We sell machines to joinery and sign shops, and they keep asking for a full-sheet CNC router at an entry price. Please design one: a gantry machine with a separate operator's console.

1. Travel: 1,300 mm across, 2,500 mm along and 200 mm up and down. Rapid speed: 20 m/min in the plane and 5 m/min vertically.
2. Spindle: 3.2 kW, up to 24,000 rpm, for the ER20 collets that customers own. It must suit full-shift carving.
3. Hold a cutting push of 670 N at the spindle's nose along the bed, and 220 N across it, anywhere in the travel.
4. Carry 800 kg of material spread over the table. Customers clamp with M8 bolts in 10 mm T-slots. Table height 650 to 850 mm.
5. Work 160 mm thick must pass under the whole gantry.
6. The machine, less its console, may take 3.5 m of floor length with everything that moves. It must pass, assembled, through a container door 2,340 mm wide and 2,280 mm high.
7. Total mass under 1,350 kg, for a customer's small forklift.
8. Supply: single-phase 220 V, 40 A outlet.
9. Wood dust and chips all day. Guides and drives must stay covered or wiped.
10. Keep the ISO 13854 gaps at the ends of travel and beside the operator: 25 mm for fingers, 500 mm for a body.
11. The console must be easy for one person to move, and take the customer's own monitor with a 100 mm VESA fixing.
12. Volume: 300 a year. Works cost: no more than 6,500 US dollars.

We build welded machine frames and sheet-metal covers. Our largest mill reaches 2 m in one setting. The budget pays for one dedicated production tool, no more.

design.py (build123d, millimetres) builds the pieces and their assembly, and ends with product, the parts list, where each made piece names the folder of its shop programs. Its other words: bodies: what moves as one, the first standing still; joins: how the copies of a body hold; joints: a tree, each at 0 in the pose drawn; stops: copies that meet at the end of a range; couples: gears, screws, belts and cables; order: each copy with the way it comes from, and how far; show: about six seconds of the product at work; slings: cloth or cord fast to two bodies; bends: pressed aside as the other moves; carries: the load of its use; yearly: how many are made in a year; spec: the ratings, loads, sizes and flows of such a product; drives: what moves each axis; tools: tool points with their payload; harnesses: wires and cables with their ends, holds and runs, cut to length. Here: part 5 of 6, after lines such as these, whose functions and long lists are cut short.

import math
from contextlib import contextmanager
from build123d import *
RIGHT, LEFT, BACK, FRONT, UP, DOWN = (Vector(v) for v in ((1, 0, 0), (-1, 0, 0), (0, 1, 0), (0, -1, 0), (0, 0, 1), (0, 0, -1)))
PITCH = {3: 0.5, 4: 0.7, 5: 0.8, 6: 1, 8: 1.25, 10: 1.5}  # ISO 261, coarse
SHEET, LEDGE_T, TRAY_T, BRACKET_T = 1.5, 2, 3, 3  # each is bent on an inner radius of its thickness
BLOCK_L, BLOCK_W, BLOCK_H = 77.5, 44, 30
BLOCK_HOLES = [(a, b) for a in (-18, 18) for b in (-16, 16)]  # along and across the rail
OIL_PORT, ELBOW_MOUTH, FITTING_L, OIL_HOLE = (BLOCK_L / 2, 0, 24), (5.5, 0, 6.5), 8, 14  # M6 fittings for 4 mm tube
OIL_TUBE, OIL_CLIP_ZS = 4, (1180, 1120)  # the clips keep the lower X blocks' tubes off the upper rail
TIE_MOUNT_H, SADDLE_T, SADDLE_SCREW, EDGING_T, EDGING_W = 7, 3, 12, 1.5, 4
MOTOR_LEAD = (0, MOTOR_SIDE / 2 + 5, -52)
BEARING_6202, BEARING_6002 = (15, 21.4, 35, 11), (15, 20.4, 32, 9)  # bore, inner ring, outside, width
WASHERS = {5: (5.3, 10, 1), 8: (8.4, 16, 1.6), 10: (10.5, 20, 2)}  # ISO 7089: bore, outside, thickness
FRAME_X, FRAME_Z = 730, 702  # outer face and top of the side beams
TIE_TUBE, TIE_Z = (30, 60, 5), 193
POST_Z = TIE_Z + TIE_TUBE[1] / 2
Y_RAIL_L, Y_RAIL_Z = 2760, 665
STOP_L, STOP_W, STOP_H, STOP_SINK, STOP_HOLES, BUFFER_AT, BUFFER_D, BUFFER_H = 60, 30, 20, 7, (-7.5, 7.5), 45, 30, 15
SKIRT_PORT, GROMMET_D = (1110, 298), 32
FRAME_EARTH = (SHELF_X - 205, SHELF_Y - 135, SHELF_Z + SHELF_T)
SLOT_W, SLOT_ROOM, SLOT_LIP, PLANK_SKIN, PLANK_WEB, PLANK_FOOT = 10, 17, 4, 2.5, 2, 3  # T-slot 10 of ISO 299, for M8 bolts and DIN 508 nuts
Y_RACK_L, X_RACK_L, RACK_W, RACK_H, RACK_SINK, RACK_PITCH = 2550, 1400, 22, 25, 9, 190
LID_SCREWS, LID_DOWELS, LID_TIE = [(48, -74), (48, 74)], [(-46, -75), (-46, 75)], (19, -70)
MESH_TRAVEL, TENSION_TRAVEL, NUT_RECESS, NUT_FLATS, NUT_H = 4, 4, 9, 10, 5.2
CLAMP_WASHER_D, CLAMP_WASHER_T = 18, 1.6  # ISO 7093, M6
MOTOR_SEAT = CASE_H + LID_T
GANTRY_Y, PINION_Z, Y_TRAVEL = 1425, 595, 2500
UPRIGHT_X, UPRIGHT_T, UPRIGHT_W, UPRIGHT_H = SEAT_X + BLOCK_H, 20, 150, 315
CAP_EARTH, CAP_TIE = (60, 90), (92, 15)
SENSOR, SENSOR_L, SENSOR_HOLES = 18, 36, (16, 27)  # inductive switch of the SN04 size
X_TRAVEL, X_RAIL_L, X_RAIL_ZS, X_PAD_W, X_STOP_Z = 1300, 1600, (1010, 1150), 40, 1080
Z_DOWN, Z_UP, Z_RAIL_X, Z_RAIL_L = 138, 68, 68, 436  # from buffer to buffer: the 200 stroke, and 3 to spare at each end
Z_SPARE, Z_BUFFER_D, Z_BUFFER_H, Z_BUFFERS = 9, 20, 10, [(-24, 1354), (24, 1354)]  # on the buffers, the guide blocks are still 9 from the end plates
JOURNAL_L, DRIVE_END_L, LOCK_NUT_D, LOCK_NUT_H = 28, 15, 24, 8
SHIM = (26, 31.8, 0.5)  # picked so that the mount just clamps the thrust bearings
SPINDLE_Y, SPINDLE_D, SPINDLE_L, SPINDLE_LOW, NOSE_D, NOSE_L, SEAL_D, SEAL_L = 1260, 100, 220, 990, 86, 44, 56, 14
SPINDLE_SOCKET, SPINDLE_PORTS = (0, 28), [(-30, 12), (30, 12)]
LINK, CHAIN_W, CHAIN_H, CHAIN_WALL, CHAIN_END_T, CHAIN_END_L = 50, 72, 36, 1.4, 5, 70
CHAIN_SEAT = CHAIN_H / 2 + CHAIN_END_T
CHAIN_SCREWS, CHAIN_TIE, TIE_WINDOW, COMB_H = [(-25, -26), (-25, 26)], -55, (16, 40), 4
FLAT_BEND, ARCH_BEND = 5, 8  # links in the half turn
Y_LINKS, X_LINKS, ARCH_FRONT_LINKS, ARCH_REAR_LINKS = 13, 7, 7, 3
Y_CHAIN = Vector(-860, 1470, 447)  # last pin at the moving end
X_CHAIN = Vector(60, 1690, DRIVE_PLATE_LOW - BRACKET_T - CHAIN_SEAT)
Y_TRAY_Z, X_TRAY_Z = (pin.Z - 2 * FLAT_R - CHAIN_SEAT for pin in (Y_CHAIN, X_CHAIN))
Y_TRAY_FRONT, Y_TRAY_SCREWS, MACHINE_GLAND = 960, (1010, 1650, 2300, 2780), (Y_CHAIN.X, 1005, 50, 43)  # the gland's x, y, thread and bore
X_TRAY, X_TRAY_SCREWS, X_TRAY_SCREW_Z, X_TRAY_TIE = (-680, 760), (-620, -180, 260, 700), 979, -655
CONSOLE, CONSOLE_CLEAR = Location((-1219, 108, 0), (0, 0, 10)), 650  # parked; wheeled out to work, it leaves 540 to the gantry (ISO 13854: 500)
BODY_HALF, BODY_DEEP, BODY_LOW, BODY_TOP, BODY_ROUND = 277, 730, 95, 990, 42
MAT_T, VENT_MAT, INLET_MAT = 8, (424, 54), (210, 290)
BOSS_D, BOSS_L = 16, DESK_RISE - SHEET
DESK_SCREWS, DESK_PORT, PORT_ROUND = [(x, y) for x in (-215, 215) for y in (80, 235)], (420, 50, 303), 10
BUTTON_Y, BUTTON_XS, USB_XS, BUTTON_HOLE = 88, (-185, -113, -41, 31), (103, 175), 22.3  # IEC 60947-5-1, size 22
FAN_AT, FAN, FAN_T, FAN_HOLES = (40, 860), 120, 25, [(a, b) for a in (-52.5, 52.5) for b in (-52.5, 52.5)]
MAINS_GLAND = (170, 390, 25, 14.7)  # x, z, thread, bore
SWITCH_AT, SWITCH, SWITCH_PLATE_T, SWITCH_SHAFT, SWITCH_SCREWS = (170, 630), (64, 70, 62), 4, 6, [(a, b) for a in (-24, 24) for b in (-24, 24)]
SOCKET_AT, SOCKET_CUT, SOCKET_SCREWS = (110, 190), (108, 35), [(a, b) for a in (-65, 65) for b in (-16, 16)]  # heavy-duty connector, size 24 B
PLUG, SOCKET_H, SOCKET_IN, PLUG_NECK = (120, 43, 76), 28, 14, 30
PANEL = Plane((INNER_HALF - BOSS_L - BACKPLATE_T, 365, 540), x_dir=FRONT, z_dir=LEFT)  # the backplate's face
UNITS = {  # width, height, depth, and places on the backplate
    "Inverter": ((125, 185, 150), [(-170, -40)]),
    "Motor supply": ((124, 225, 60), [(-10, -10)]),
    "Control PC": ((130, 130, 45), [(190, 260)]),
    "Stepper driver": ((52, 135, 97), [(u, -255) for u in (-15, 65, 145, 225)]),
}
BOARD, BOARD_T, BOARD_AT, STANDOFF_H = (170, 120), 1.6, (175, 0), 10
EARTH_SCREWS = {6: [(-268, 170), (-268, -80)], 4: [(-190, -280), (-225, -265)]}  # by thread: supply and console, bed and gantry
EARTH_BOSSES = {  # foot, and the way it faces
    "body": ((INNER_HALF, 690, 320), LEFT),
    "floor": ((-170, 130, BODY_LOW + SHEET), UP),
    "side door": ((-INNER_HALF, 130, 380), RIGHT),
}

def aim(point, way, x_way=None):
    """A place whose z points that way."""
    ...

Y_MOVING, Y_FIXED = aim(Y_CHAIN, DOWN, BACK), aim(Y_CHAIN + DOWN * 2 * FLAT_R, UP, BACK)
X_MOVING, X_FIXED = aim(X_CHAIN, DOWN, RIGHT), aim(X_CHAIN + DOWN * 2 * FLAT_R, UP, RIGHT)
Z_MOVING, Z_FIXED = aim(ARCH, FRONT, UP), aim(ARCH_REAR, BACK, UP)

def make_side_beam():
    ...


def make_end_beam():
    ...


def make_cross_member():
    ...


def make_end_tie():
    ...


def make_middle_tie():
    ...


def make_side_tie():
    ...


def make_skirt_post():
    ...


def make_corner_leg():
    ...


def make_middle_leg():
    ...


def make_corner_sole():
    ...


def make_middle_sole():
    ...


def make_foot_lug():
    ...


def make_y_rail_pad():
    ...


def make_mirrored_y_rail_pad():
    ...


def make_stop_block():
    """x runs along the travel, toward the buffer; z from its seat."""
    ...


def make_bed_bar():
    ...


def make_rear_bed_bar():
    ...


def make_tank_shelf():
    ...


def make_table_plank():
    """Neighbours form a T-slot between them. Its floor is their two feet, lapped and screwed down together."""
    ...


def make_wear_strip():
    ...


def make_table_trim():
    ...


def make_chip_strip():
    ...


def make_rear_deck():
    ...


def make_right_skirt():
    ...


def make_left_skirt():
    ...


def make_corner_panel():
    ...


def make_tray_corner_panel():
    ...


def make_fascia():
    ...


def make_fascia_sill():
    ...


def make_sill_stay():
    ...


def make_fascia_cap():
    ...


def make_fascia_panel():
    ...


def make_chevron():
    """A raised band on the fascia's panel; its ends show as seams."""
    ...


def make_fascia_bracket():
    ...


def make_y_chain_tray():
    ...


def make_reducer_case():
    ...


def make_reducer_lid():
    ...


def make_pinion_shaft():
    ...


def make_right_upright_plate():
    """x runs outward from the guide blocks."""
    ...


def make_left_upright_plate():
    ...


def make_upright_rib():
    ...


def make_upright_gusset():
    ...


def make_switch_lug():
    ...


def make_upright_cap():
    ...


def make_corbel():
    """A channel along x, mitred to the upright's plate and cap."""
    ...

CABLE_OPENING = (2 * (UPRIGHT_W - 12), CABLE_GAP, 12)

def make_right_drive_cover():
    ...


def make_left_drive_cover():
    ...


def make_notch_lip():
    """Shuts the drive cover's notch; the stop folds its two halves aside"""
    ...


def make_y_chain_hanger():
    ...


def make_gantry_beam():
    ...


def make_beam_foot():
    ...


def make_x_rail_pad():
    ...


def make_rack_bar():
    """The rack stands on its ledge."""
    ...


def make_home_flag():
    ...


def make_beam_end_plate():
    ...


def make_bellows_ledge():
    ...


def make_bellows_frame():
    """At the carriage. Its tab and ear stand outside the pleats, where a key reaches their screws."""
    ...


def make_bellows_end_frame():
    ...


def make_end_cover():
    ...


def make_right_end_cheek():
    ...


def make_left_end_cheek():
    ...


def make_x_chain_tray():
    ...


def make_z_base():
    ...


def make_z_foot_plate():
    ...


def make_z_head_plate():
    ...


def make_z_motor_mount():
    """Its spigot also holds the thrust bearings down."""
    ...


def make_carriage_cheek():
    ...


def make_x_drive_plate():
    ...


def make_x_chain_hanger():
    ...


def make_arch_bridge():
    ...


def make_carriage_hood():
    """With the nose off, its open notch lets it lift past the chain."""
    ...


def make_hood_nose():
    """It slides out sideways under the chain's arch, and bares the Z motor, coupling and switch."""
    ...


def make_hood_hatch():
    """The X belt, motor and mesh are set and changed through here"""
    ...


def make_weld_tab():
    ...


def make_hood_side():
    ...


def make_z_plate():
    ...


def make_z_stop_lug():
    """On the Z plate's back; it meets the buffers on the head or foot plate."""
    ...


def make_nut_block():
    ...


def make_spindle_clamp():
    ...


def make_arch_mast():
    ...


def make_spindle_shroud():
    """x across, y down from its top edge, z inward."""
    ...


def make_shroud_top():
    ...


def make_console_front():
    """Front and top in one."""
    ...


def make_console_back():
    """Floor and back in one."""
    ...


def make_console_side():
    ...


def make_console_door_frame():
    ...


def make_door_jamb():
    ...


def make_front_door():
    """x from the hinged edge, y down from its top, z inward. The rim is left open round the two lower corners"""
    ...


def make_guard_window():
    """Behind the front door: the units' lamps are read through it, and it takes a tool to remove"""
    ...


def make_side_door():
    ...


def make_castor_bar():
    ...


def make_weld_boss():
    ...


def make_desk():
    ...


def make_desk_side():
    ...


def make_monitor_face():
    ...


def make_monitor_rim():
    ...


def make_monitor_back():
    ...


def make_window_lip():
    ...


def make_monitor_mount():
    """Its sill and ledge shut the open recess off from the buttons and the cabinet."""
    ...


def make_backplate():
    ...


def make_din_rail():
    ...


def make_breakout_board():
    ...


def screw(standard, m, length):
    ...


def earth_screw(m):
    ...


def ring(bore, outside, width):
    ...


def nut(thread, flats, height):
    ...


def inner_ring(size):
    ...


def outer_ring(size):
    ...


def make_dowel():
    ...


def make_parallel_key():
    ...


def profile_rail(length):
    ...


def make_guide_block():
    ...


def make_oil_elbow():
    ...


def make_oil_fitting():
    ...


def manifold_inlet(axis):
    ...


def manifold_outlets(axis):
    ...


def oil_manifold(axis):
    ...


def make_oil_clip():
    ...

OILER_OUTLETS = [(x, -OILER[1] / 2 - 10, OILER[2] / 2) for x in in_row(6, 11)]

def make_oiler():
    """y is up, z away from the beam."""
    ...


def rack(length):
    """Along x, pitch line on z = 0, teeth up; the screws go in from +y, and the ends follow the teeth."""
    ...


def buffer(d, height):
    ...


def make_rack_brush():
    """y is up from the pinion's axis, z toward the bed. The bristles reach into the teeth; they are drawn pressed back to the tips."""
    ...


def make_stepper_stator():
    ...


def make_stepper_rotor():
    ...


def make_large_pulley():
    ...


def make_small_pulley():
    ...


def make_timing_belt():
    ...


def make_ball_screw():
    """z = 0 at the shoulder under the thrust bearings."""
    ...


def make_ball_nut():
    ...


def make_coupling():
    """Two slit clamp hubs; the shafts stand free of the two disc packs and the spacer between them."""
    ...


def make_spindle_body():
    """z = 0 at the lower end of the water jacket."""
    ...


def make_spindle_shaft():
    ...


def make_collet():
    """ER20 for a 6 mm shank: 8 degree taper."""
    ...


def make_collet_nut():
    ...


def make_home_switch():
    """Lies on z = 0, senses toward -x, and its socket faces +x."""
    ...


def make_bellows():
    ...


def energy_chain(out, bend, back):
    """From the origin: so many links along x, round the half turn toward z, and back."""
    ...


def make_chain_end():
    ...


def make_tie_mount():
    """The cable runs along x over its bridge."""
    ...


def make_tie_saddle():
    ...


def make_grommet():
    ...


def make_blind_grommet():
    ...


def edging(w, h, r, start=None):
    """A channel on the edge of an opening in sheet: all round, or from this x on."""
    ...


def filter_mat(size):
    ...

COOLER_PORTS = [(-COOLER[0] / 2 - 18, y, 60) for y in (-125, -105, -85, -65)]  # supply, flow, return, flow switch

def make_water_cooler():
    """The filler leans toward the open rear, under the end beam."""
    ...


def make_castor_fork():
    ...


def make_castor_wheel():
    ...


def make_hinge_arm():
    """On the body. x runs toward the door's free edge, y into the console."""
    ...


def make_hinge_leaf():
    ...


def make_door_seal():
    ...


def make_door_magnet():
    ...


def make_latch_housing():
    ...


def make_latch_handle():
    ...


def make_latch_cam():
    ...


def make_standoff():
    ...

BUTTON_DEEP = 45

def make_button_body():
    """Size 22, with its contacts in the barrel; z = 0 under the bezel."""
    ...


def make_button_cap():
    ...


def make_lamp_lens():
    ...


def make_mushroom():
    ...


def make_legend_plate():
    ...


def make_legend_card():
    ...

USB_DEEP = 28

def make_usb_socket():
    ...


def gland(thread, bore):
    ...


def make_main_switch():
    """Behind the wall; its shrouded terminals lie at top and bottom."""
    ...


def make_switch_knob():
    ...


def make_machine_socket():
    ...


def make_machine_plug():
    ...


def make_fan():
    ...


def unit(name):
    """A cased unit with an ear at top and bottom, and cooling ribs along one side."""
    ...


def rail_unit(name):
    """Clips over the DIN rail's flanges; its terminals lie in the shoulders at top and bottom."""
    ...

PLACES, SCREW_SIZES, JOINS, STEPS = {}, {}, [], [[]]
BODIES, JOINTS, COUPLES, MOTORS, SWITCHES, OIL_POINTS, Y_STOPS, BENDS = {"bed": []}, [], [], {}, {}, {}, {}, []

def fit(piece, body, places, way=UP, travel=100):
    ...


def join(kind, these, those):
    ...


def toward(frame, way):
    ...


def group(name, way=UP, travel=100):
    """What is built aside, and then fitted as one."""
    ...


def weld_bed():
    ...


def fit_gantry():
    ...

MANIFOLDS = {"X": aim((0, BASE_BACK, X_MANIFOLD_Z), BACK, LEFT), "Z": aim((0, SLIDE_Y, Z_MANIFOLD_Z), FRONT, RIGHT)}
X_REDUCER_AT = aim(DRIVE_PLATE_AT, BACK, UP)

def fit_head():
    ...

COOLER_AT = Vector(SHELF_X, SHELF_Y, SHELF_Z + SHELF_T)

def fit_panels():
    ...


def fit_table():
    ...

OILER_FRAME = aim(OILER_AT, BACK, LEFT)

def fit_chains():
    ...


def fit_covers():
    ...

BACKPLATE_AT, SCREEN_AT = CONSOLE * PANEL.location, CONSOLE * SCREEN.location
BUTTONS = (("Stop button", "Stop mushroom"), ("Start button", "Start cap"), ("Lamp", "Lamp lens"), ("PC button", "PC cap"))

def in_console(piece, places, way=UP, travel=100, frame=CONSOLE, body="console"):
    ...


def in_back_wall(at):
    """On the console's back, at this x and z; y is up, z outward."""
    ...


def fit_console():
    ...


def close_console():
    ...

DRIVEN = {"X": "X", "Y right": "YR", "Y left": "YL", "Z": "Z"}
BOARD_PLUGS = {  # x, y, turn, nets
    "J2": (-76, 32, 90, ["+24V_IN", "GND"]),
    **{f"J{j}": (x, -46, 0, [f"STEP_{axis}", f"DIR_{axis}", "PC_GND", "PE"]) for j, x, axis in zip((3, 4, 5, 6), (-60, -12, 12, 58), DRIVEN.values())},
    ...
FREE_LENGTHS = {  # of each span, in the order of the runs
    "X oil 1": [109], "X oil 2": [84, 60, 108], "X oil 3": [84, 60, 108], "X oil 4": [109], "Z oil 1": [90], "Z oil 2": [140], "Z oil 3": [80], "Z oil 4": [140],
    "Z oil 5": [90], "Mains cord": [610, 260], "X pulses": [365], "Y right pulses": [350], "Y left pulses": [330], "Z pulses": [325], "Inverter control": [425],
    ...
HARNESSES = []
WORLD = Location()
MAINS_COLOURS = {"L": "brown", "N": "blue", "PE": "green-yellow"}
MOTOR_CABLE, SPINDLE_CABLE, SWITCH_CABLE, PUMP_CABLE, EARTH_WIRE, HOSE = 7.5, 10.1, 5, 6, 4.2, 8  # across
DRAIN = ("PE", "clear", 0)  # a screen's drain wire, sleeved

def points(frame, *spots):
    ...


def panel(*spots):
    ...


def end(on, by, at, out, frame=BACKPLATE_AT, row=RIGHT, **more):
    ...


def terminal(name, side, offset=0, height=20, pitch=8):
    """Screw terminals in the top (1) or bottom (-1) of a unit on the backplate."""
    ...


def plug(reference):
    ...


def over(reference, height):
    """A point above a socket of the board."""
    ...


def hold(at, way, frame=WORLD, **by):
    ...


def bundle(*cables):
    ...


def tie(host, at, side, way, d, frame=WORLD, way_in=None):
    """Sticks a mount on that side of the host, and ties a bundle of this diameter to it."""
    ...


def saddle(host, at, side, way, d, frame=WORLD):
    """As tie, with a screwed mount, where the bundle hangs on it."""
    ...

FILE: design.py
def chain_tie(copy, frame, d):
    return hold((CHAIN_TIE, 0, COMB_H - CHAIN_H / 2 + d / 2), RIGHT, frame, tie=copy)


def tied(*via):
    return {"via": list(via), "cover": "ties"}


def harness(name, ends, runs, **more):
    """Each span takes the next of the harness's free lengths."""
    lengths, runs = iter(FREE_LENGTHS.get(name, ())), [run if isinstance(run, dict) else {"via": run} for run in runs]
    for run in runs:
        run["via"] = [item for stop in run["via"][:-1] for item in ([stop, next(lengths, 0)] if isinstance(stop, str) else [stop])] + run["via"][-1:]
    HARNESSES.append({"name": name, "ends": ends, "runs": runs, **more})


def cable(kind, d, a, b, cores, first=1, second=1):
    """first, second: the pins at which its cores begin at the two ends."""
    cores = [*cores, *[DRAIN] * ("screened" in kind)]
    return {"kind": kind, "d": d, "from": a, "to": b, "cores": [[net, str(first + i), str(second + i), colour, amps] for i, (net, colour, amps) in enumerate(cores)]}


def oil_tube(a, b):
    return {"kind": "white PU hose 4x2.5", "d": OIL_TUBE, "from": a, "to": b}


def oil_lines(axis, after, clips=()):
    """From a manifold down to its blocks: the outer outlets feed the upper ones."""
    manifold = f"{axis} oil manifold-1"
    outlets = sorted((end(manifold, "fitting", at, FRONT, MANIFOLDS[axis], after=manifold) for at in manifold_outlets(axis)), key=lambda a: a["at"][0])
    for i, (a, b) in enumerate(zip(outlets, sorted(OIL_POINTS[axis], key=lambda b: b["at"][0] * b["at"][2])), 1):
        (x, y, z), (u, v, w) = a["at"], b["at"]
        holds = {f"clip{k}": hold((x, y, height), UP, by=clip, after=clip) for k, (clip, height) in enumerate(zip(clips, OIL_CLIP_ZS), 1) if w < min(OIL_CLIP_ZS)}
        harness(f"{axis} oil {i}", {"a": a, "b": b}, [["a", *holds, *[[(x + u) / 2, y - 8, w]] * (axis == "Z"), "b"]], holds=holds, cables=[oil_tube("a", "b")], after=after)


def link(name, a, b, way, size, cores):
    """Single wires from one unit to the next, dressed by hand."""
    harness(name, {"a": a, "b": b}, [{"via": ["a", *panel(*way), "b"], "dressed": True}],
            wires=[[net, f"a.{i}", f"b.{i}", f"{size} mm2 {colour}", amps] for i, (net, colour, amps) in enumerate(cores, 1)])


def mains(tag, amps, poles=("L", "N", "PE")):
    return [(pole, MAINS_COLOURS[pole], 0) if pole == "PE" else (pole + tag, MAINS_COLOURS[pole], amps) for pole in poles]


def earth_point(at, out, m=4, body="console", frame=BACKPLATE_AT, way=None):
    return end(fit(f"Earth screw M{m}", body, [frame * Pos(at)], way or toward(frame, UP), 35)[0], f"ring M{m}", at, out, frame, UP)


def boss_point(name, out, way_in=None):
    at, way = EARTH_BOSSES[name]
    return earth_point((0, 0, BOSS_L), RIGHT, 6, name if name in BODIES else "console", CONSOLE * aim(at, way, out), way_in and toward(CONSOLE, way_in))


def wire_door():
    harness("Side door earth", {"a": boss_point("floor", LEFT), "b": boss_point("side door", DOWN)}, [["a", *points(CONSOLE, (-222, 135, 135), (-215, 175, 235), (-252, 138, 325)), "b"]],
            wires=[["PE", "a.1", "b.1", "4 mm2 flex green-yellow", 0]])


def wire_supplies():
    outside = end(None, "open", (MAINS_GLAND[0], BODY_DEEP + 330, 8), FRONT, CONSOLE, body="console")
    del outside["on"]
    switch = CONSOLE * in_back_wall(SWITCH_AT) * Pos(0, 0, -50)
    line, load = (end("Main switch-1", "ferrule", (0, s * SWITCH[1] / 2), BACK * s, switch, pitch=14) for s in (-1, 1))
    harness("Mains cord", {"wall": outside, "in": line}, [["wall", *points(CONSOLE, *[(MAINS_GLAND[0], BODY_DEEP + y, z) for y, z in ((180, 60), (150, 220), (110, 360))]), "gland", *points(switch, (0, -160, -25)), "in"]],
            holds={"gland": hold((0, 0, 8), UP, CONSOLE * in_back_wall(MAINS_GLAND), by="Mains gland-1")}, cables=[cable("3x10 cable", 14.5, "wall", "in", mains("0", 33))])
    link("From switch", load, terminal("Mains terminals", -1, pitch=10), [(-315, 175, 87), (-230, 175, 20)], 10, mains("", 33))
    supply, console = (earth_point(at, out, 6) for at, out in zip(EARTH_SCREWS[6], (BACK, FRONT)))
    link("Earth", end("Mains terminals-1", "ferrule", (-222, 239, 34), UP), supply, [(-222, 239, 70), (-268, 239, 70), (-268, 239, 8), (-268, 200, 5)], 10, mains("", 0, ["PE"]))
    link("Console earth", console, boss_point("body", UP, [LEFT * 450, FRONT * 100, LEFT * 150]), [(-268, -125, 6), (-325, -175, 6)], 10, mains("", 0, ["PE"]))
    link("To breaker", terminal("Mains terminals", 1, pitch=10), terminal("Breaker", 1, pitch=18), [(-230, 350, 20), (-180, 350, 20)], 10, mains("", 33, "LN"))
    link("From breaker", terminal("Breaker", -1, pitch=18), terminal("Live terminals", -1, -14, pitch=10), [(-180, 180, 20), (-134, 180, 20)], 10, mains("1", 33, "LN"))
    link("To contactor", terminal("Live terminals", -1, 14, pitch=10), terminal("Contactor", -1, pitch=12), [(-106, 182, 20), (-55, 182, 20)], 10, mains("1", 32.5, "LN"))
    link("From contactor", terminal("Contactor", 1, pitch=12), terminal("Switched terminals", 1, pitch=10), [(-55, 332, 20), (18, 332, 20)], 10, mains("2", 32.5, "LN"))
    link("Control feed", terminal("Live terminals", 1, pitch=6), terminal("Control supply", 1, pitch=6), [(-120, 348, 20), (68, 348, 20)], 0.75, mains("3", 0.5))
    link("Inverter feed", terminal("Switched terminals", -1, -24), terminal("Inverter", 1, -10, pitch=10), [(-6, 150, 24), (-180, 150, 24)], 6, mains("4", 27))
    link("Motor feed", terminal("Switched terminals", -1, 24, pitch=7), terminal("Motor supply", 1, 35), [(42, 175, 20), (25, 145, 20)], 1.5, mains("5", 5))
    link("Board supply", terminal("Control supply", -1), plug("J2"), [(68, 170, 20), (68, 130, 55), (68, 32, 55), over("J2", 55)], 0.75, [("+24V_IN", "red", 0.7), ("GND", "black", 0.7)])
    link("PC supply", terminal("Control supply", -1, height=60), end("Control PC-1", "pluggable 5.08 2", (140, 195, 25), FRONT), [(68, 190, 60), (68, 155, 75), (140, 155, 75), (140, 155, 25)],
         0.75, [("+24V_IN", "red", 1.1), ("GND", "black", 1.1)])
    link("Contactor coil", plug("J10"), terminal("Contactor", -1, height=55), [over("J10", 80), (95, 125, 80), (-55, 135, 80), (-55, 180, 55)], 0.5,
         zip(BOARD_PLUGS["J10"][3], ("orange", "black", "violet", "grey"), [0.25] * 4))
    for i, (name, (u, v)) in enumerate(zip(DRIVEN, UNITS["Stepper driver"][1])):
        driver, out, height, reference = f"Stepper driver-{i + 1}", 26 * i - 45, 16 + 12 * i, f"J{i + 3}"
        link(f"{name} driver supply", terminal("Motor supply", -1, out, height), end(driver, "pluggable 5.08 2", (u, v + 67.5, height), BACK), [(out - 10, -152, height), (u, -152, height)], 1,
             [("+48V", "red", 5), ("RETURN", "black", 5)])
        harness(f"{name} pulses", {"a": plug(reference), "b": end(driver, "pluggable 3.81 4", (u, v + 40, 97), UP, row=BACK, keyed="labels")},
                [["a", *panel(over(reference, 90), ((u + over(reference, 0)[0]) / 2, -135, 180)), "b"]],
                cables=[cable("3x0.25 screened cable", SWITCH_CABLE, "a", "b", zip(BOARD_PLUGS[reference][3], ("white", "green", "brown"), [0.02] * 3))])


def wire_controls():
    harness("Inverter control", {"a": plug("J8"), "b": end("Inverter-1", "pluggable 3.81 8", (-140, -100, 150), UP)}, [["a", *panel((85, -25, 120), (-10, -50, 215), (-110, -90, 215)), "b"]],
            cables=[cable("7x0.25 screened cable", 6.4, "a", "b", zip(BOARD_PLUGS["J8"][3], ("white", "brown", "green", "yellow", "grey", "pink", "blue"), [0.02] * 5 + [0.25] * 2))])
    harness("Parallel cable", {"a": plug("J1"), "b": end("Control PC-1", "D-sub 25", (BOARD_AT[0], 220, 45), UP)}, [["a", *panel((BOARD_AT[0], 135, 165)), "b"]],
            cables=[{"kind": "parallel port cable", "d": 7, "from": "a", "to": "b", "amps": 0.1}])
    harness("Fan", {"a": plug("J11"), "b": end("Fan-1", "lead", (FAN_AT[0] + FAN / 2, BODY_DEEP - 14, FAN_AT[1] + 40), RIGHT, CONSOLE, UP)},
            [{"via": ["a", *panel(over("J11", 50), (133, 85, 50), (104, 115, 9)), "t1", *panel((104, 365, 9)), "t2", "t3", *panel((-349, 365, 9)), "b"], "dressed": True}],
            holds={name: tie("Backplate-1", at, UP, way, 2.8, BACKPLATE_AT) for name, at, way in (("t1", (104, 145), BACK), ("t2", (0, 365), LEFT), ("t3", (-220, 365), LEFT))},
            wires=[["+24V", "a.1", "b.1", "AWG24 red", 0.17], ["GND", "a.2", "b.2", "AWG24 black", 0.17]])
    buttons = {name: end(f"{piece}-1", "ferrule", (x, BUTTON_Y, (name != "pc") - BUTTON_DEEP), DOWN, SCREEN_AT, pitch=8) for name, x, (piece, cap) in zip(("stop", "start", "lamp", "pc"), BUTTON_XS, BUTTONS)}

    def down_from(x, to):
        return [*points(SCREEN_AT, (x, BUTTON_Y - 18, -68)), *points(CONSOLE, (to, DESK_PORT[2], BODY_TOP + 10))]

    harness("Buttons", {"board": plug("J9"), **{name: buttons[name] for name in ("stop", "start", "lamp")}},
            [{"via": ["board", *panel(over("J9", 65), (250, 85, 65), (265, 120, 18)), "t1", "t2", *panel((262, 415, 45)), "t3", *panel((235, 438, 340)), "t4"], "cover": "spiral"},
             *[[name, *down_from(x, (x + BUTTON_XS[1]) / 2), *points(CONSOLE, (BUTTON_XS[1], 275, BODY_TOP - 22)), "t4"] for name, x in zip(("stop", "start", "lamp"), BUTTON_XS)]],
            holds={**{name: tie("Backplate-1", (268, v), UP, BACK, 6.7, BACKPLATE_AT) for name, v in (("t1", 155), ("t2", 310))},
                   **{name: tie("Console front-1", (*at, BODY_TOP - SHEET), DOWN, way, 6.7, CONSOLE, [DOWN * 100, LEFT * (500 + at[0])])
                      for name, at, way in (("t3", (90, 110), LEFT), ("t4", (BUTTON_XS[1], 215), BACK))}},
            wires=[[net, f"board.{i + 1}", f"{('stop', 'start', 'lamp')[i // 2]}.{i % 2 + 1}", f"0.5 mm2 {colour}", 0.25]
                   for i, (net, colour) in enumerate(zip(BOARD_PLUGS["J9"][3], ("red", "violet", "violet", "orange", "orange", "black")))])
    harness("PC button", {"a": buttons["pc"], "b": end("Control PC-1", "JST XH 2", (150, 305, 45), UP)}, [{"via": ["a", *down_from(BUTTON_XS[3], BUTTON_XS[3]), *panel((100, 350, 170)), "b"], "cover": "twisted"}],
            wires=[["PC_ON", "a.1", "b.1", "AWG24 white", 0.01], ["GND", "a.2", "b.2", "AWG24 black", 0.01]])
    for i, x in enumerate(USB_XS):
        harness(f"USB {i + 1}", {"a": end(f"USB socket-{i + 1}", "lead", (x, BUTTON_Y, -SHEET - USB_DEEP), DOWN, SCREEN_AT), "b": end("Control PC-1", "USB-A", (215 - 65 * i, 325, 28), BACK)},
                [["a", *down_from(x, x), *panel((130 - 30 * i, 405, 100 - 45 * i)), "b"]], cables=[{"kind": "USB cable", "d": 4, "from": "a", "to": "b", "amps": 0.5}])


def loom():
    """The cables that pass the machine plug: kind, diameter, end in the console, end on the machine, cores, and first pin in the plug."""
    cables = [("4x2.5 screened chain cable", SPINDLE_CABLE, "inverter", "spindle", [("U", "brown", 10), ("V", "black", 10), ("W", "grey", 10), *mains("", 0, ["PE"])]),
              ("3x0.75 cable", PUMP_CABLE, "outlet", "cooler", mains("6", 0.5)),
              *[("4x1 screened chain cable", MOTOR_CABLE, f"driver{axis}", f"motor{axis}",
                 [(f"{axis}_{phase}", colour, 5.5) for phase, colour in zip(("A1", "A2", "B1", "B2"), ("red", "green", "yellow", "blue"))]) for axis in DRIVEN.values()],
              *[("3x0.25 screened chain cable", SWITCH_CABLE, "homes", f"home{axis}", [("+24V", "brown", 0.02), (f"HOME_{axis}", "black", 0.01), ("GND", "blue", 0.02)]) for axis in DRIVEN.values()],
              ("2x0.5 cable", SWITCH_CABLE, "interlock", "alarm", [("HELD", "brown", 0.25), ("FLOWING", "white", 0.25)])]
    pin = 3  # after the two earth wires
    for kind, *more, cores in cables:
        yield kind, *more, cores, pin
        pin += len(cores) + ("screened" in kind)


def earth_wires(plug_end, *lugs):
    return [["PE", f"{plug_end}.{pin}", f"{lug}.1", "4 mm2 flex green-yellow", 0] for pin, lug in enumerate(lugs, 1)]


PAIR, PLUG_FRAME = [MOTOR_CABLE, SWITCH_CABLE], CONSOLE * in_back_wall(SOCKET_AT)


def wire_cabinet():
    """From the units on the backplate to the machine socket."""
    floor = BODY_LOW + SHEET - PANEL.origin.Z
    ends = {"socket": end("Console back-1", "heavy-duty 64", (0, 0, -SOCKET_IN), DOWN, PLUG_FRAME, drawn="Machine socket-1", amps=16),
            "inverter": terminal("Inverter", -1, 15, 110, 10), "homes": plug("J7"), "interlock": plug("J12"), "outlet": terminal("Switched terminals", -1, pitch=6),
            **{name: earth_point(at, FRONT) for name, at in zip(("earth", "earth2"), EARTH_SCREWS[4])}}
    holds = {
        "fork": hold((-290, -350, 147), RIGHT, BACKPLATE_AT),
        "floor1": tie("Console back-1", (-120, floor, 190), BACK, RIGHT, bundle(*PAIR * 4, SWITCH_CABLE), BACKPLATE_AT),
        "floor2": tie("Console back-1", (45, floor, 190), BACK, RIGHT, bundle(*PAIR * 2, *[SWITCH_CABLE] * 3), BACKPLATE_AT),
        "floor3": tie("Console back-1", (190, floor, 175), BACK, RIGHT.rotate(Axis.Y, 25), bundle(*[SWITCH_CABLE] * 5), BACKPLATE_AT),
        "plate1": tie("Backplate-1", (267, -220), UP, BACK, bundle(*[SWITCH_CABLE] * 5), BACKPLATE_AT),
        "plate2": tie("Backplate-1", (-90, -190), UP, BACK, PUMP_CABLE, BACKPLATE_AT),
        "plate3": tie("Backplate-1", (-40, 170), UP, RIGHT, PUMP_CABLE, BACKPLATE_AT),
    }
    runs = [
        tied("socket", "fork", "floor1", "floor2", "floor3", *panel((275, -390, 80), (272, -300, 18)), "plate1", *panel((275, -150, 40), (268, -110, 110), (255, -50, 115)), "homes"),
        ["plate1", *panel((278, -130, 35), (275, -30, 85), (255, 20, 80)), "interlock"],
        ["fork", *panel((-190, -320, 135), (-155, -220, 112)), "inverter"],
        ["fork", *panel((-220, -360, 100), (-190, -345, 20)), "earth"],
        ["fork", *panel((-245, -358, 105), (-225, -335, 20)), "earth2"],
        ["fork", *panel((-160, -340, 90), (-95, -275, 20)), "plate2", *panel((-90, 0, 10), (-90, 130, 8)), "plate3", *panel((8, 182, 14)), "outlet"],
    ]
    for i, (axis, (u, v)) in enumerate(zip(DRIVEN.values(), UNITS["Stepper driver"][1])):
        ends[f"driver{axis}"] = end(f"Stepper driver-{i + 1}", "pluggable 5.08 5", (u, v - 25, 97), UP, row=BACK, keyed="coding pins")
        runs.append([f"floor{1 + i // 2}", *panel((u - 15, -385, 195), (u, -305, 185)), f"driver{axis}"])
    home_pins = {f"home{axis}": 4 * i + 1 for i, axis in enumerate(DRIVEN.values())}
    harness("Cabinet", ends, runs, holds=holds, wires=earth_wires("socket", "earth", "earth2"),
            cables=[cable(kind, d, "socket", near, cores, pin, home_pins.get(far, 1)) for kind, d, near, far, cores, pin in loom()])


def wire_machine():
    """From the plug, in conduit over the floor, and through the three chains; water joins it at the bed, oil behind the beam."""
    join("snap", in_console("Machine plug", [(0, 0, SOCKET_H)], frame=PLUG_FRAME), ["Machine socket-1"])  # the sprung levers catch its pegs
    head, cap = [SPINDLE_CABLE, HOSE, HOSE], PINION_Z + UPRIGHT_H
    on_y, on_x, on_z = [*head, *PAIR * 4, EARTH_WIRE], [*head, *PAIR * 2, OIL_TUBE, OIL_TUBE], [*head, OIL_TUBE]
    oiled = {"oilRR": OIL_POINTS["Y"][1], "oilRF": OIL_POINTS["Y"][0],
             **{f"oil{axis}": end(f"{axis} oil manifold-1", "fitting", manifold_inlet(axis), RIGHT, frame, BACK) for axis, frame in MANIFOLDS.items()},
             "oilLF": OIL_POINTS["Y"][2], "oilLR": OIL_POINTS["Y"][3]}
    ends = {"plug": end("Machine socket-1", "heavy-duty 64", (0, 0, SOCKET_H + PLUG[2] + PLUG_NECK), UP, PLUG_FRAME, drawn="Machine plug-1", amps=16, fitted_in_place=True),
            "frame": earth_point(FRAME_EARTH, FRONT, 5, "bed", WORLD),
            "gantry": earth_point((0, 0, 0), RIGHT, 5, "gantry", aim((-UPRIGHT_X - CAP_EARTH[0], GANTRY_Y + CAP_EARTH[1], cap), DOWN, FRONT)),
            "spindle": end("Spindle body-1", "M17 5", (SPINDLE_SOCKET[0], SPINDLE_Y + SPINDLE_SOCKET[1], SPINDLE_LOW + SPINDLE_L + 12), UP, WORLD),
            **{name: end("Water cooler-1", by, COOLER_AT + at, LEFT, WORLD, BACK) for name, by, at in zip(("cooler", "flow", "return", "alarm"), ("screw", "fitting", "fitting", "screw"), COOLER_PORTS)},
            **{name: end("Spindle body-1", "fitting", (x, SPINDLE_Y + y, SPINDLE_LOW + SPINDLE_L + 18), UP, WORLD) for name, (x, y) in zip(("inlet", "drain"), SPINDLE_PORTS)},
            **{f"to_{name}": end("Oiler-1", "fitting", at, FRONT, OILER_FRAME) for name, at in zip(oiled, OILER_OUTLETS)},
            **{name: {**point, "after": point["on"]} for name, point in oiled.items()}}  # oil tubes and switch cords go on with their units, and join the loom later
    for name, axis in DRIVEN.items():
        (motor, motor_at), (switch, switch_at) = MOTORS[name], SWITCHES[name]
        ends.update({f"motor{axis}": end(motor[0], "M12 power 5", MOTOR_LEAD, BACK, motor_at, keyed="labels"),
                     f"home{axis}": end(switch, "M8 4", (SENSOR_L, 0, SENSOR / 2), RIGHT, switch_at, BACK, keyed="labels", after=switch)})
    for name in ("frame", "cooler", "flow", "return", "alarm"):
        ends[name]["fitted_in_place"] = True  # after they are drawn through the grommet
    holds = {
        "gland": hold((*MACHINE_GLAND[:2], Y_TRAY_Z - TRAY_T - 8), UP, by="Machine gland-1"),
        "bed": hold((Y_CHAIN.X, 1230, Y_TRAY_Z + TIE_MOUNT_H + bundle(*on_y) / 2), BACK),
        **{f"skirt{i}": tie("Side tie-2", (TIE_TUBE[0] / 2 - FRAME_X, y, POST_Z), UP, BACK, bundle(PUMP_CABLE, SWITCH_CABLE, EARTH_WIRE, HOSE, HOSE)) for i, y in enumerate(range(1280, 2500, 300), 1)},
        "trayY": tie("Y chain tray-1", (Y_CHAIN.X, 1280, Y_TRAY_Z), UP, BACK, bundle(*on_y)),
        "Y1": chain_tie("Y chain end-1", Y_FIXED, bundle(*on_y)), "Y2": chain_tie("Y chain end-2", Y_MOVING, bundle(*on_y)),
        "riser": hold((-897, 1268, 585), UP),
        "capL": saddle("Upright cap-2", (-UPRIGHT_X - CAP_TIE[0], GANTRY_Y + CAP_TIE[1], cap), DOWN, BACK, bundle(*on_y)),
        "capR": saddle("Upright cap-1", (UPRIGHT_X + CAP_TIE[0], GANTRY_Y + CAP_TIE[1], cap), DOWN, BACK, bundle(SWITCH_CABLE, OIL_TUBE)),
        **{f"plate{side[0]}{name}": tie(f"{side} upright plate-1", (s * (UPRIGHT_X + UPRIGHT_T), GANTRY_Y + y, PINION_Z + 150), RIGHT * s, UP, OIL_TUBE)
           for s, side, name, y in ((1, "Right", "F", -120), (1, "Right", "R", 130), (-1, "Left", "R", 130))},
        "trayX": saddle("X chain tray-1", (X_TRAY_TIE, X_CHAIN.Y, X_TRAY_Z), UP, RIGHT, bundle(*on_x, *PAIR, OIL_TUBE, OIL_TUBE)),
        **{f"cross{i}": tie("X chain tray-1", (x, 1615, X_TRAY_Z), UP, RIGHT, bundle(*PAIR, OIL_TUBE, OIL_TUBE)) for i, x in enumerate((-420, -130, 160, 450, 740), 1)},
        **{name: tie("X chain tray-1", (x, X_CHAIN.Y, X_TRAY_Z), UP, RIGHT, bundle(*on_x)) for name, x in (("along1", -440), ("along2", -220))},
        "X1": chain_tie("X chain end-2", X_FIXED, bundle(*on_x)), "X2": chain_tie("X chain end-1", X_MOVING, bundle(*on_x)),
        "lid": saddle("Reducer lid-3", (*LID_TIE, MOTOR_SEAT), UP, RIGHT, bundle(*on_x), X_REDUCER_AT),
        "hood": hold((-76, 1676, 1364), UP),
        "Z1": chain_tie("Z chain end-2", Z_FIXED, bundle(*on_z)), "Z2": chain_tie("Z chain end-1", Z_MOVING, bundle(*on_z)),
    }
    runs = [
        {"via": ["plug", [-1300, 1250, 60], [-1310, 1600, 20], [-1090, 1830, 20], [-870, 1600, 20], [-860, 1200, 20], [-860, 1030, 100], "gland"], "cover": "conduit 32"},
        tied("gland", [-860, 1025, 325], [-860, 1085, 350], [-860, 1165, 305], "bed", "trayY", "Y1"),
        tied("bed", [-845, 1150, 290], [-780, *SKIRT_PORT], [-715, *SKIRT_PORT], [-675, 1165, 280], *[f"skirt{i}" for i in range(1, 6)]),
        ["skirt5", [-680, 2530, 240], [-500, 2515, 241], "frame"],
        *[["skirt5", [-685, 2555 + 6 * i, 255], [-580, 2574 + 19 * i, 290], name] for i, name in enumerate(("cooler", "flow", "return", "alarm"))],
        {"via": ["Y1", "Y2"], "chain": True},
        tied("Y2", [-868, 1310, 462], [-884, 1268, 525], "riser", [-893, 1280, 765], [-868, 1360, 870], "capL", [-860, 1540, 868], [-855, 1610, 848], [-810, 1685, 895], "trayX", "along1", "along2", "X1"),
        ["riser", [-892, 1269, 622], "homeYL"],
        ["riser", [-885, 1282, 645], [-835, 1304, 666], "oilLF"],
        ["capL", [-842, 1468, 898], "gantry"],
        ["capL", [-880, 1555, 850], [-897, 1580, 765], "motorYL"],
        ["capL", [-862, 1535, 870], [-815, 1558, 810], "plateLR", "oilLR"],
        *[["capL", [-880, 1545, 870], [-885, 1615, 858], [-885, 1635, 920], f"to_{name}"] for name in ("oilLF", "oilLR")],
        *[["trayX", [-780, 1675, 955], [-840, 1615, 975], f"to_{name}"] for name in ("oilRR", "oilRF", "oilX", "oilZ")],
        tied("trayX", *[f"cross{i}" for i in range(1, 6)]),
        ["cross5", [835, 1630, 922], [875, 1606, 838], [895, 1578, 750], "motorYR"],
        ["cross5", [820, 1622, 922], [830, 1595, 845], "plateRR", "oilRR"],
        ["cross5", [825, 1635, 922], [858, 1606, 855], [860, 1530, 878], "capR", [868, 1360, 870], [896, 1280, 760], [897, 1270, 660], "homeYR"],
        ["capR", [858, 1365, 868], [815, 1318, 800], "plateRF", "oilRF"],
        {"via": ["X1", "X2"], "chain": True},
        tied("X2", [-62, 1682, 1154], "lid", "hood", [-62, 1645, 1442], [-22, 1570, 1470], "Z1"),
        ["hood", [-80, 1688, 1440], [-72, 1692, 1490], [-32, 1696, 1500], "motorX"],
        ["hood", [-85, 1645, 1437], [-82, 1570, 1435], [-80, 1545, 1380], [-80, 1490, 1335], "homeX"],
        ["hood", [-70, 1645, 1437], [-60, 1570, 1435], [-60, 1548, 1370], [-66, 1450, 1285], "oilX"],
        ["hood", [-88, 1640, 1457], [-88, 1520, 1462], "homeZ"],
        ["hood", [-75, 1640, 1482], [-68, 1535, 1545], "motorZ"],
        {"via": ["Z1", "Z2"], "chain": True},
        *[["Z2", name] for name in ("spindle", "inlet", "drain")],
        ["Z2", [20, 1298, 1320], [62, 1296, 1305], "oilZ"],
    ]
    cables = [*[cable(kind, d, "plug", far, cores, pin) for kind, d, near, far, cores, pin in loom()], *[oil_tube(f"to_{name}", name) for name in oiled],
              *[{"kind": "orange PU hose 8x6", "d": HOSE, "from": a, "to": b} for a, b in (("flow", "inlet"), ("drain", "return"))]]
    harness("Machine", ends, runs, holds=holds, cables=cables, wires=earth_wires("plug", "frame", "gantry"))


def fit_wiring():
    wire_supplies()
    wire_controls()
    wire_cabinet()
    wire_machine()
    for each in HARNESSES:
        each.setdefault("after", STEPS[0][-1]["put"][0])


weld_bed()
fit_panels()
fit_table()
fit_gantry()
fit_head()
fit_chains()
with group("console", FRONT):
    fit_console()
fit_wiring()
fit_covers()
close_console()
wire_door()


def copies(piece, part):
    return [where * part for where in PLACES[piece]]


if __name__ == "__main__":
    assembly = Compound(children=[
        *copies("Side beam", make_side_beam()),  # Side beam
        *copies("End beam", make_end_beam()),  # End beam
        *copies("Cross member", make_cross_member()),  # Cross member
        *copies("Corner leg", make_corner_leg()),  # Corner leg
        *copies("Corner sole", make_corner_sole()),  # Corner sole
        *copies("Foot lug", make_foot_lug()),  # Foot lug
        *copies("Middle leg", make_middle_leg()),  # Middle leg
        *copies("Middle sole", make_middle_sole()),  # Middle sole
        *copies("Side tie", make_side_tie()),  # Side tie
        *copies("Skirt post", make_skirt_post()),  # Skirt post
        *copies("End tie", make_end_tie()),  # End tie
        *copies("Middle tie", make_middle_tie()),  # Middle tie

        *copies("Tank shelf", make_tank_shelf()),  # Tank shelf
        *copies("Y rail pad", make_y_rail_pad()),  # Y rail pad
        *copies("Mirrored Y rail pad", make_mirrored_y_rail_pad()),  # Mirrored Y rail pad
        *copies("Bed bar", make_bed_bar()),  # Bed bar
        *copies("Rear bed bar", make_rear_bed_bar()),  # Rear bed bar
        *copies("Right skirt", make_right_skirt()),  # Right skirt
        *copies("Corner panel", make_corner_panel()),  # Corner panel
        *copies("Chip strip", make_chip_strip()),  # Chip strip
        *copies("Left skirt", make_left_skirt()),  # Left skirt
        *copies("Tray corner panel", make_tray_corner_panel()),  # Tray corner panel
        *copies("Y chain tray", make_y_chain_tray()),  # Y chain tray
        *copies("Fascia", make_fascia()),  # Fascia
        *copies("Fascia panel", make_fascia_panel()),  # Fascia panel
        *copies("Chevron", make_chevron()),  # Chevron
        *copies("Fascia bracket", make_fascia_bracket()),  # Fascia bracket
        *copies("Fascia sill", make_fascia_sill()),  # Fascia sill
        *copies("Fascia cap", make_fascia_cap()),  # Fascia cap
        *copies("Sill stay", make_sill_stay()),  # Sill stay
        *copies("Table plank", make_table_plank()),  # Table plank
        *copies("Wear strip", make_wear_strip()),  # Wear strip
        *copies("Table trim", make_table_trim()),  # Table trim
        *copies("Rear deck", make_rear_deck()),  # Rear deck
        *copies("Right upright plate", make_right_upright_plate()),  # Right upright plate
        *copies("Upright cap", make_upright_cap()),  # Upright cap
        *copies("Upright rib", make_upright_rib()),  # Upright rib
        *copies("Upright gusset", make_upright_gusset()),  # Upright gusset
        *copies("Corbel", make_corbel()),  # Corbel
        *copies("Switch lug", make_switch_lug()),  # Switch lug
        *copies("Left upright plate", make_left_upright_plate()),  # Left upright plate
        *copies("Y chain hanger", make_y_chain_hanger()),  # Y chain hanger
        *copies("Gantry beam", make_gantry_beam()),  # Gantry beam
        *copies("Beam foot", make_beam_foot()),  # Beam foot
        *copies("X rail pad", make_x_rail_pad()),  # X rail pad
        *copies("Rack bar", make_rack_bar()),  # Rack bar
        *copies("Home flag", make_home_flag()),  # Home flag
        *copies("Bellows ledge", make_bellows_ledge()),  # Bellows ledge
        *copies("Beam end plate", make_beam_end_plate()),  # Beam end plate
        *copies("Reducer case", make_reducer_case()),  # Reducer case
        *copies("Pinion shaft", make_pinion_shaft()),  # Pinion shaft
        *copies("Reducer lid", make_reducer_lid()),  # Reducer lid
        *copies("Stop block", make_stop_block()),  # Stop block
        *copies("Z base", make_z_base()),  # Z base
        *copies("Carriage cheek", make_carriage_cheek()),  # Carriage cheek
        *copies("Z foot plate", make_z_foot_plate()),  # Z foot plate
        *copies("X drive plate", make_x_drive_plate()),  # X drive plate
        *copies("X chain hanger", make_x_chain_hanger()),  # X chain hanger
        *copies("Nut block", make_nut_block()),  # Nut block
        *copies("Z head plate", make_z_head_plate()),  # Z head plate
        *copies("Z motor mount", make_z_motor_mount()),  # Z motor mount
        *copies("Z plate", make_z_plate()),  # Z plate
        *copies("Z stop lug", make_z_stop_lug()),  # Z stop lug
        *copies("Spindle clamp", make_spindle_clamp()),  # Spindle clamp
        *copies("Arch mast", make_arch_mast()),  # Arch mast
        *copies("Arch bridge", make_arch_bridge()),  # Arch bridge
        *copies("X chain tray", make_x_chain_tray()),  # X chain tray
        *copies("Console back", make_console_back()),  # Console back
        *copies("Castor bar", make_castor_bar()),  # Castor bar
        *copies("Console side", make_console_side()),  # Console side
        *copies("Weld boss", make_weld_boss()),  # Weld boss
        *copies("Console front", make_console_front()),  # Console front
        *copies("Door jamb", make_door_jamb()),  # Door jamb
        *copies("Console door frame", make_console_door_frame()),  # Console door frame
        *copies("Desk", make_desk()),  # Desk
        *copies("Desk side", make_desk_side()),  # Desk side
        *copies("Monitor rim", make_monitor_rim()),  # Monitor rim
        *copies("Monitor mount", make_monitor_mount()),  # Monitor mount
        *copies("Weld tab", make_weld_tab()),  # Weld tab
        *copies("Monitor face", make_monitor_face()),  # Monitor face
        *copies("Window lip", make_window_lip()),  # Window lip
        *copies("Guard tab", make_weld_tab()),  # Guard tab
        *copies("Guard window", make_guard_window()),  # Guard window
        *copies("Backplate", make_backplate()),  # Backplate
        *copies("Breakout board", make_breakout_board()),  # Breakout board
        *copies("Bellows frame", make_bellows_frame()),  # Bellows frame
        *copies("Bellows end frame", make_bellows_end_frame()),  # Bellows end frame
        *copies("Notch lip", make_notch_lip()),  # Notch lip
        *copies("Right drive cover", make_right_drive_cover()),  # Right drive cover
        *copies("End cover", make_end_cover()),  # End cover
        *copies("Right end cheek", make_right_end_cheek()),  # Right end cheek
        *copies("Left end cheek", make_left_end_cheek()),  # Left end cheek
        *copies("Left drive cover", make_left_drive_cover()),  # Left drive cover
        *copies("Carriage hood", make_carriage_hood()),  # Carriage hood
        *copies("Hood side", make_hood_side()),  # Hood side
        *copies("Hood tab", make_weld_tab()),  # Hood tab
        *copies("Hood hatch", make_hood_hatch()),  # Hood hatch
        *copies("Hood nose", make_hood_nose()),  # Hood nose
        *copies("Spindle shroud", make_spindle_shroud()),  # Spindle shroud
        *copies("Shroud top", make_shroud_top()),  # Shroud top
        *copies("Monitor back", make_monitor_back()),  # Monitor back
        *copies("Side door", make_side_door()),  # Side door
        *copies("Front door", make_front_door()),  # Front door
        *copies("Water cooler", make_water_cooler()),  # Water cooler
        *copies("Grommet", make_grommet()),  # Grommet
        *copies("Blind grommet", make_blind_grommet()),  # Blind grommet
        *copies("Port edging", edging(*DESK_PORT[:2], PORT_ROUND)),  # Port edging
        *copies("Cover edging", edging(*CABLE_OPENING, UPRIGHT_T + 1)),  # Cover edging
        *copies("Plank spacer", ring(*WASHERS[5][:2], PLANK_FOOT)),  # Plank spacer
        *copies("Washer M5", ring(*WASHERS[5])),  # Washer M5
        *copies("Y chain end", make_chain_end()),  # Y chain end
        *copies("Y rail", profile_rail(Y_RAIL_L)),  # Y rail
        *copies("Y guide block", make_guide_block()),  # Y guide block
        *copies("Y rack", rack(Y_RACK_L)),  # Y rack
        *copies("Dowel", make_dowel()),  # Dowel
        *copies("Washer M10", ring(*WASHERS[10])),  # Washer M10
        *copies("X rail", profile_rail(X_RAIL_L)),  # X rail
        *copies("X guide block", make_guide_block()),  # X guide block
        *copies("X rack", rack(X_RACK_L)),  # X rack
        *copies("Bearing 6202 outer ring", outer_ring(BEARING_6202)),  # Bearing 6202 outer ring
        *copies("Bearing 6202 inner ring", inner_ring(BEARING_6202)),  # Bearing 6202 inner ring
        *copies("Parallel key", make_parallel_key()),  # Parallel key
        *copies("Large pulley", make_large_pulley()),  # Large pulley
        *copies("Timing belt", make_timing_belt()),  # Timing belt
        *copies("Clamp washer", ring(6.4, CLAMP_WASHER_D, CLAMP_WASHER_T)),  # Clamp washer
        *copies("Stepper stator", make_stepper_stator()),  # Stepper stator
        *copies("Stepper rotor", make_stepper_rotor()),  # Stepper rotor
        *copies("Nut M6", nut(6, NUT_FLATS, NUT_H)),  # Nut M6
        *copies("Small pulley", make_small_pulley()),  # Small pulley
        *copies("Washer M8", ring(*WASHERS[8])),  # Washer M8
        *copies("Home switch", make_home_switch()),  # Home switch
        *copies("Buffer", buffer(BUFFER_D, BUFFER_H)),  # Buffer
        *copies("Rack brush", make_rack_brush()),  # Rack brush
        *copies("Z buffer", buffer(Z_BUFFER_D, Z_BUFFER_H)),  # Z buffer
        *copies("Oiler", make_oiler()),  # Oiler
        *copies("X oil manifold", oil_manifold("X")),  # X oil manifold
        *copies("Z oil manifold", oil_manifold("Z")),  # Z oil manifold
        *copies("Oil elbow", make_oil_elbow()),  # Oil elbow
        *copies("Oil fitting", make_oil_fitting()),  # Oil fitting
        *copies("Oil clip", make_oil_clip()),  # Oil clip
        *copies("Bearing 6002 outer ring", outer_ring(BEARING_6002)),  # Bearing 6002 outer ring
        *copies("Bearing 6002 inner ring", inner_ring(BEARING_6002)),  # Bearing 6002 inner ring
        *copies("X chain end", make_chain_end()),  # X chain end
        *copies("Z rail", profile_rail(Z_RAIL_L)),  # Z rail
        *copies("Z guide block", make_guide_block()),  # Z guide block
        *copies("Ball screw", make_ball_screw()),  # Ball screw
        *copies("Ball nut", make_ball_nut()),  # Ball nut
        *copies("Shim ring", ring(*SHIM)),  # Shim ring
        *copies("Bearing 7002 outer ring", outer_ring(BEARING_6002)),  # Bearing 7002 outer ring
        *copies("Bearing 7002 inner ring", inner_ring(BEARING_6002)),  # Bearing 7002 inner ring
        *copies("Lock nut", nut(15, LOCK_NUT_D - 3, LOCK_NUT_H)),  # Lock nut
        *copies("Coupling", make_coupling()),  # Coupling
        *copies("Spindle body", make_spindle_body()),  # Spindle body
        *copies("Spindle shaft", make_spindle_shaft()),  # Spindle shaft
        *copies("Collet", make_collet()),  # Collet
        *copies("Collet nut", make_collet_nut()),  # Collet nut
        *copies("Z chain end", make_chain_end()),  # Z chain end
        *copies("Y chain", energy_chain(Y_LINKS, FLAT_BEND, Y_LINKS)),  # Y chain
        *copies("X chain", energy_chain(X_LINKS, FLAT_BEND, X_LINKS)),  # X chain
        *copies("Door seal", make_door_seal()),  # Door seal
        *copies("Castor fork", make_castor_fork()),  # Castor fork
        *copies("Castor wheel", make_castor_wheel()),  # Castor wheel
        *copies("Mains gland", gland(*MAINS_GLAND[2:])),  # Mains gland
        *copies("Mains gland nut", nut(MAINS_GLAND[2], MAINS_GLAND[2] + 6, 6)),  # Mains gland nut
        *copies("Machine gland", gland(*MACHINE_GLAND[2:])),  # Machine gland
        *copies("Machine gland nut", nut(MACHINE_GLAND[2], MACHINE_GLAND[2] + 6, 6)),  # Machine gland nut
        *copies("Machine socket", make_machine_socket()),  # Machine socket
        *copies("Machine plug", make_machine_plug()),  # Machine plug
        *copies("Main switch", make_main_switch()),  # Main switch
        *copies("Switch knob", make_switch_knob()),  # Switch knob
        *copies("Vent mat", filter_mat(VENT_MAT)),  # Vent mat
        *copies("Inlet mat", filter_mat(INLET_MAT)),  # Inlet mat
        *copies("Fan", make_fan()),  # Fan
        *copies("Legend plate", make_legend_plate()),  # Legend plate
        *copies("Legend card", make_legend_card()),  # Legend card
        *copies("Stop button", make_button_body()),  # Stop button
        *copies("Stop mushroom", make_mushroom()),  # Stop mushroom
        *copies("Start button", make_button_body()),  # Start button
        *copies("Start cap", make_button_cap()),  # Start cap
        *copies("Lamp", make_button_body()),  # Lamp
        *copies("Lamp lens", make_lamp_lens()),  # Lamp lens
        *copies("PC button", make_button_body()),  # PC button
        *copies("PC cap", make_button_cap()),  # PC cap
        *copies("Panel nut", nut(22, 26, 4)),  # Panel nut
        *copies("USB socket", make_usb_socket()),  # USB socket
        *copies("Door magnet", make_door_magnet()),  # Door magnet
        *copies("DIN rail", make_din_rail()),  # DIN rail
        *copies("Mains terminals", rail_unit("Mains terminals")),  # Mains terminals
        *copies("Breaker", rail_unit("Breaker")),  # Breaker
        *copies("Live terminals", rail_unit("Live terminals")),  # Live terminals
        *copies("Contactor", rail_unit("Contactor")),  # Contactor
        *copies("Switched terminals", rail_unit("Switched terminals")),  # Switched terminals
        *copies("Control supply", rail_unit("Control supply")),  # Control supply
        *copies("Inverter", unit("Inverter")),  # Inverter
        *copies("Motor supply", unit("Motor supply")),  # Motor supply
        *copies("Control PC", unit("Control PC")),  # Control PC
        *copies("Stepper driver", unit("Stepper driver")),  # Stepper driver
        *copies("Standoff", make_standoff()),  # Standoff
        *copies("Earth screw M4", earth_screw(4)),  # Earth screw M4
        *copies("Earth screw M6", earth_screw(6)),  # Earth screw M6
        *copies("Tie mount", make_tie_mount()),  # Tie mount
        *copies("Tie saddle", make_tie_saddle()),  # Tie saddle
        *copies("Earth screw M5", earth_screw(5)),  # Earth screw M5
        *copies("Bellows", make_bellows()),  # Bellows
        *copies("Z chain", energy_chain(ARCH_REAR_LINKS, ARCH_BEND, ARCH_FRONT_LINKS)),  # Z chain
        *copies("Hinge leaf", make_hinge_leaf()),  # Hinge leaf
        *copies("Hinge arm", make_hinge_arm()),  # Hinge arm
        *copies("Latch housing", make_latch_housing()),  # Latch housing
        *copies("Latch handle", make_latch_handle()),  # Latch handle
        *copies("Latch cam", make_latch_cam()),  # Latch cam
        *copies("Button screw M3x6", screw("ISO7380", 3, 6)),  # Button screw M3x6
        *copies("Button screw M4x16", screw("ISO7380", 4, 16)),  # Button screw M4x16
        *copies("Button screw M4x6", screw("ISO7380", 4, 6)),  # Button screw M4x6
        *copies("Button screw M4x8", screw("ISO7380", 4, 8)),  # Button screw M4x8
        *copies("Button screw M5x10", screw("ISO7380", 5, 10)),  # Button screw M5x10
        *copies("Button screw M5x12", screw("ISO7380", 5, 12)),  # Button screw M5x12
        *copies("Button screw M5x16", screw("ISO7380", 5, 16)),  # Button screw M5x16
        *copies("Button screw M5x8", screw("ISO7380", 5, 8)),  # Button screw M5x8
        *copies("Button screw M6x10", screw("ISO7380", 6, 10)),  # Button screw M6x10
        *copies("Button screw M6x12", screw("ISO7380", 6, 12)),  # Button screw M6x12
        *copies("Cap screw M10x30", screw("ISO4762", 10, 30)),  # Cap screw M10x30
        *copies("Cap screw M3x25", screw("ISO4762", 3, 25)),  # Cap screw M3x25
        *copies("Cap screw M4x20", screw("ISO4762", 4, 20)),  # Cap screw M4x20
        *copies("Cap screw M5x16", screw("ISO4762", 5, 16)),  # Cap screw M5x16
        *copies("Cap screw M5x20", screw("ISO4762", 5, 20)),  # Cap screw M5x20
        *copies("Cap screw M5x25", screw("ISO4762", 5, 25)),  # Cap screw M5x25
        *copies("Cap screw M5x35", screw("ISO4762", 5, 35)),  # Cap screw M5x35
        *copies("Cap screw M6x20", screw("ISO4762", 6, 20)),  # Cap screw M6x20
        *copies("Cap screw M6x25", screw("ISO4762", 6, 25)),  # Cap screw M6x25
        *copies("Cap screw M6x30", screw("ISO4762", 6, 30)),  # Cap screw M6x30
        *copies("Cap screw M6x45", screw("ISO4762", 6, 45)),  # Cap screw M6x45
        *copies("Cap screw M6x60", screw("ISO4762", 6, 60)),  # Cap screw M6x60
        *copies("Cap screw M6x75", screw("ISO4762", 6, 75)),  # Cap screw M6x75
        *copies("Cap screw M8x35", screw("ISO4762", 8, 35)),  # Cap screw M8x35
        *copies("Cap screw M8x45", screw("ISO4762", 8, 45)),  # Cap screw M8x45
        *copies("Cap screw M8x70", screw("ISO4762", 8, 70)),  # Cap screw M8x70
        *copies("Set screw M5x6", screw("ISO4026", 5, 6)),  # Set screw M5x6
    ])

WHITE, RED, BLACK = "#e2e7e4 paint", "#d22a20 paint", "#1d1f1e paint"
FRAME_STEEL, SHEET_STEEL, ALUMINIUM = "mild steel S235", "steel DC01", "aluminium 6061-T6"
MADE = [
    (FRAME_STEEL, WHITE, ["Side beam", "End beam", "Cross member", "End tie", "Middle tie", "Side tie", "Skirt post", "Corner leg", "Middle leg", "Corner sole", "Middle sole", "Foot lug",
                          "Bed bar", "Rear bed bar", "Tank shelf", "Right upright plate", "Left upright plate", "Upright cap", "Upright rib", "Upright gusset", "Corbel", "Beam foot", "Switch lug"]),
    (FRAME_STEEL, RED, ["Gantry beam", "Rack bar", "Home flag", "Beam end plate", "Weld tab"]),
    (FRAME_STEEL, "bright steel", ["Y rail pad", "Mirrored Y rail pad", "X rail pad"]),
    (FRAME_STEEL, WHITE, ["Castor bar", "Weld boss"]),
    (ALUMINIUM, "aluminium", ["Reducer case", "Reducer lid", "Z base", "Z foot plate", "Z head plate", "Z motor mount", "Carriage cheek", "X drive plate", "Z plate", "Nut block", "Spindle clamp"]),
    ("aluminium 6063-T6", "aluminium", ["Table plank", "Table trim"]),
    ("PVC", "#2b2e30 plastic", ["Wear strip"]),
    ("alloy steel 42CrMo4", "blackened steel", ["Pinion shaft"]),
    (SHEET_STEEL, WHITE, ["Right skirt", "Left skirt", "Fascia", "Fascia sill", "Sill stay", "Fascia cap", "Chevron", "Fascia bracket", "Y chain tray", "Y chain hanger", "Right drive cover", "Left drive cover",
                          "Carriage hood", "Hood side", "Hood hatch", "Hood nose", "Spindle shroud", "Shroud top", "Console front", "Console back", "Console side", "Console door frame", "Door jamb", "Side door"]),
    (SHEET_STEEL, RED, ["Corner panel", "Tray corner panel", "Fascia panel", "Chip strip", "Rear deck", "Bellows ledge", "End cover", "Right end cheek", "Left end cheek", "X chain tray",
                        "Front door", "Desk", "Desk side", "Monitor face", "Monitor rim", "Monitor back", "Monitor mount", "Window lip"]),
    (SHEET_STEEL, BLACK, ["Bellows frame", "Bellows end frame", "X chain hanger", "Arch bridge", "Arch mast"]),
    (FRAME_STEEL, "zinc steel", ["Stop block", "Z stop lug", "Backplate"]),
    ("PC", "clear", ["Guard window"]),
    ("rubber EPDM", "#e2e7e4 rubber", ["Notch lip"]),
    ("FR4", "green plastic", ["Breakout board"]),
]


def bought(name, material, finish, grams, threads=(), **more):
    return {"bought": name, "material": material, "finish": finish, "grams": grams, **({"threads": list(threads)} if threads else {}), **more}


def thread(d, start, way, length, pitch=None, male=False):
    return {"male": male, "d": d, "pitch": pitch or PITCH[d], "from": list(Vector(start)), "to": list(Vector(start) + way * length)}


def guide_entries(axis, length):
    name = f"profile rail and carriages 20, standard, {length} long, 17.8 kN"
    return {f"{axis} rail": bought(name, "bearing steel", "ground steel", round(2.21 * length)),
            f"{axis} guide block": bought(name, "bearing steel", "ground steel", 300, [thread(5, (x, y, BLOCK_H), DOWN, 6) for x, y in BLOCK_HOLES] + [thread(6, OIL_PORT, LEFT, 7)])}


def chain_entries(axis, links):
    name = f"energy chain 25 x 57, {links} links, with end brackets"
    return {f"{axis} chain": bought(name, "PA6", "black plastic", 45 * links, flexible=True),
            f"{axis} chain end": bought(name, "steel", "black paint", 250, [thread(5, (x, y, -CHAIN_SEAT), UP, CHAIN_END_T) for x, y in CHAIN_SCREWS])}


def button_entries(pieces, name, bezel, colour):
    return {pieces[0]: bought(name, "PA6", bezel, 30, [thread(22, (0, 0, 0), DOWN, 16, 1, True)]), pieces[1]: bought(name, "PC", colour, 20 if "mushroom" in name else 5)}


STEPPER = "NEMA stepper motor 34, 86 x 80, keyed shaft 14, 4.5 N m, 5.5 A, M12 power socket"
BALL_SCREW = "ball screw and nut 20 x 5, thread 442 long, 15.2 kN, preloaded to 0.2 N m"
SPINDLE = "water-cooled spindle motor 220 V 3.2 kW 24000 rpm, 100 x 220, ER20"
CONNECTOR = "heavy-duty connector 24 B, 64 poles, 16 A, screened housing with locking levers"
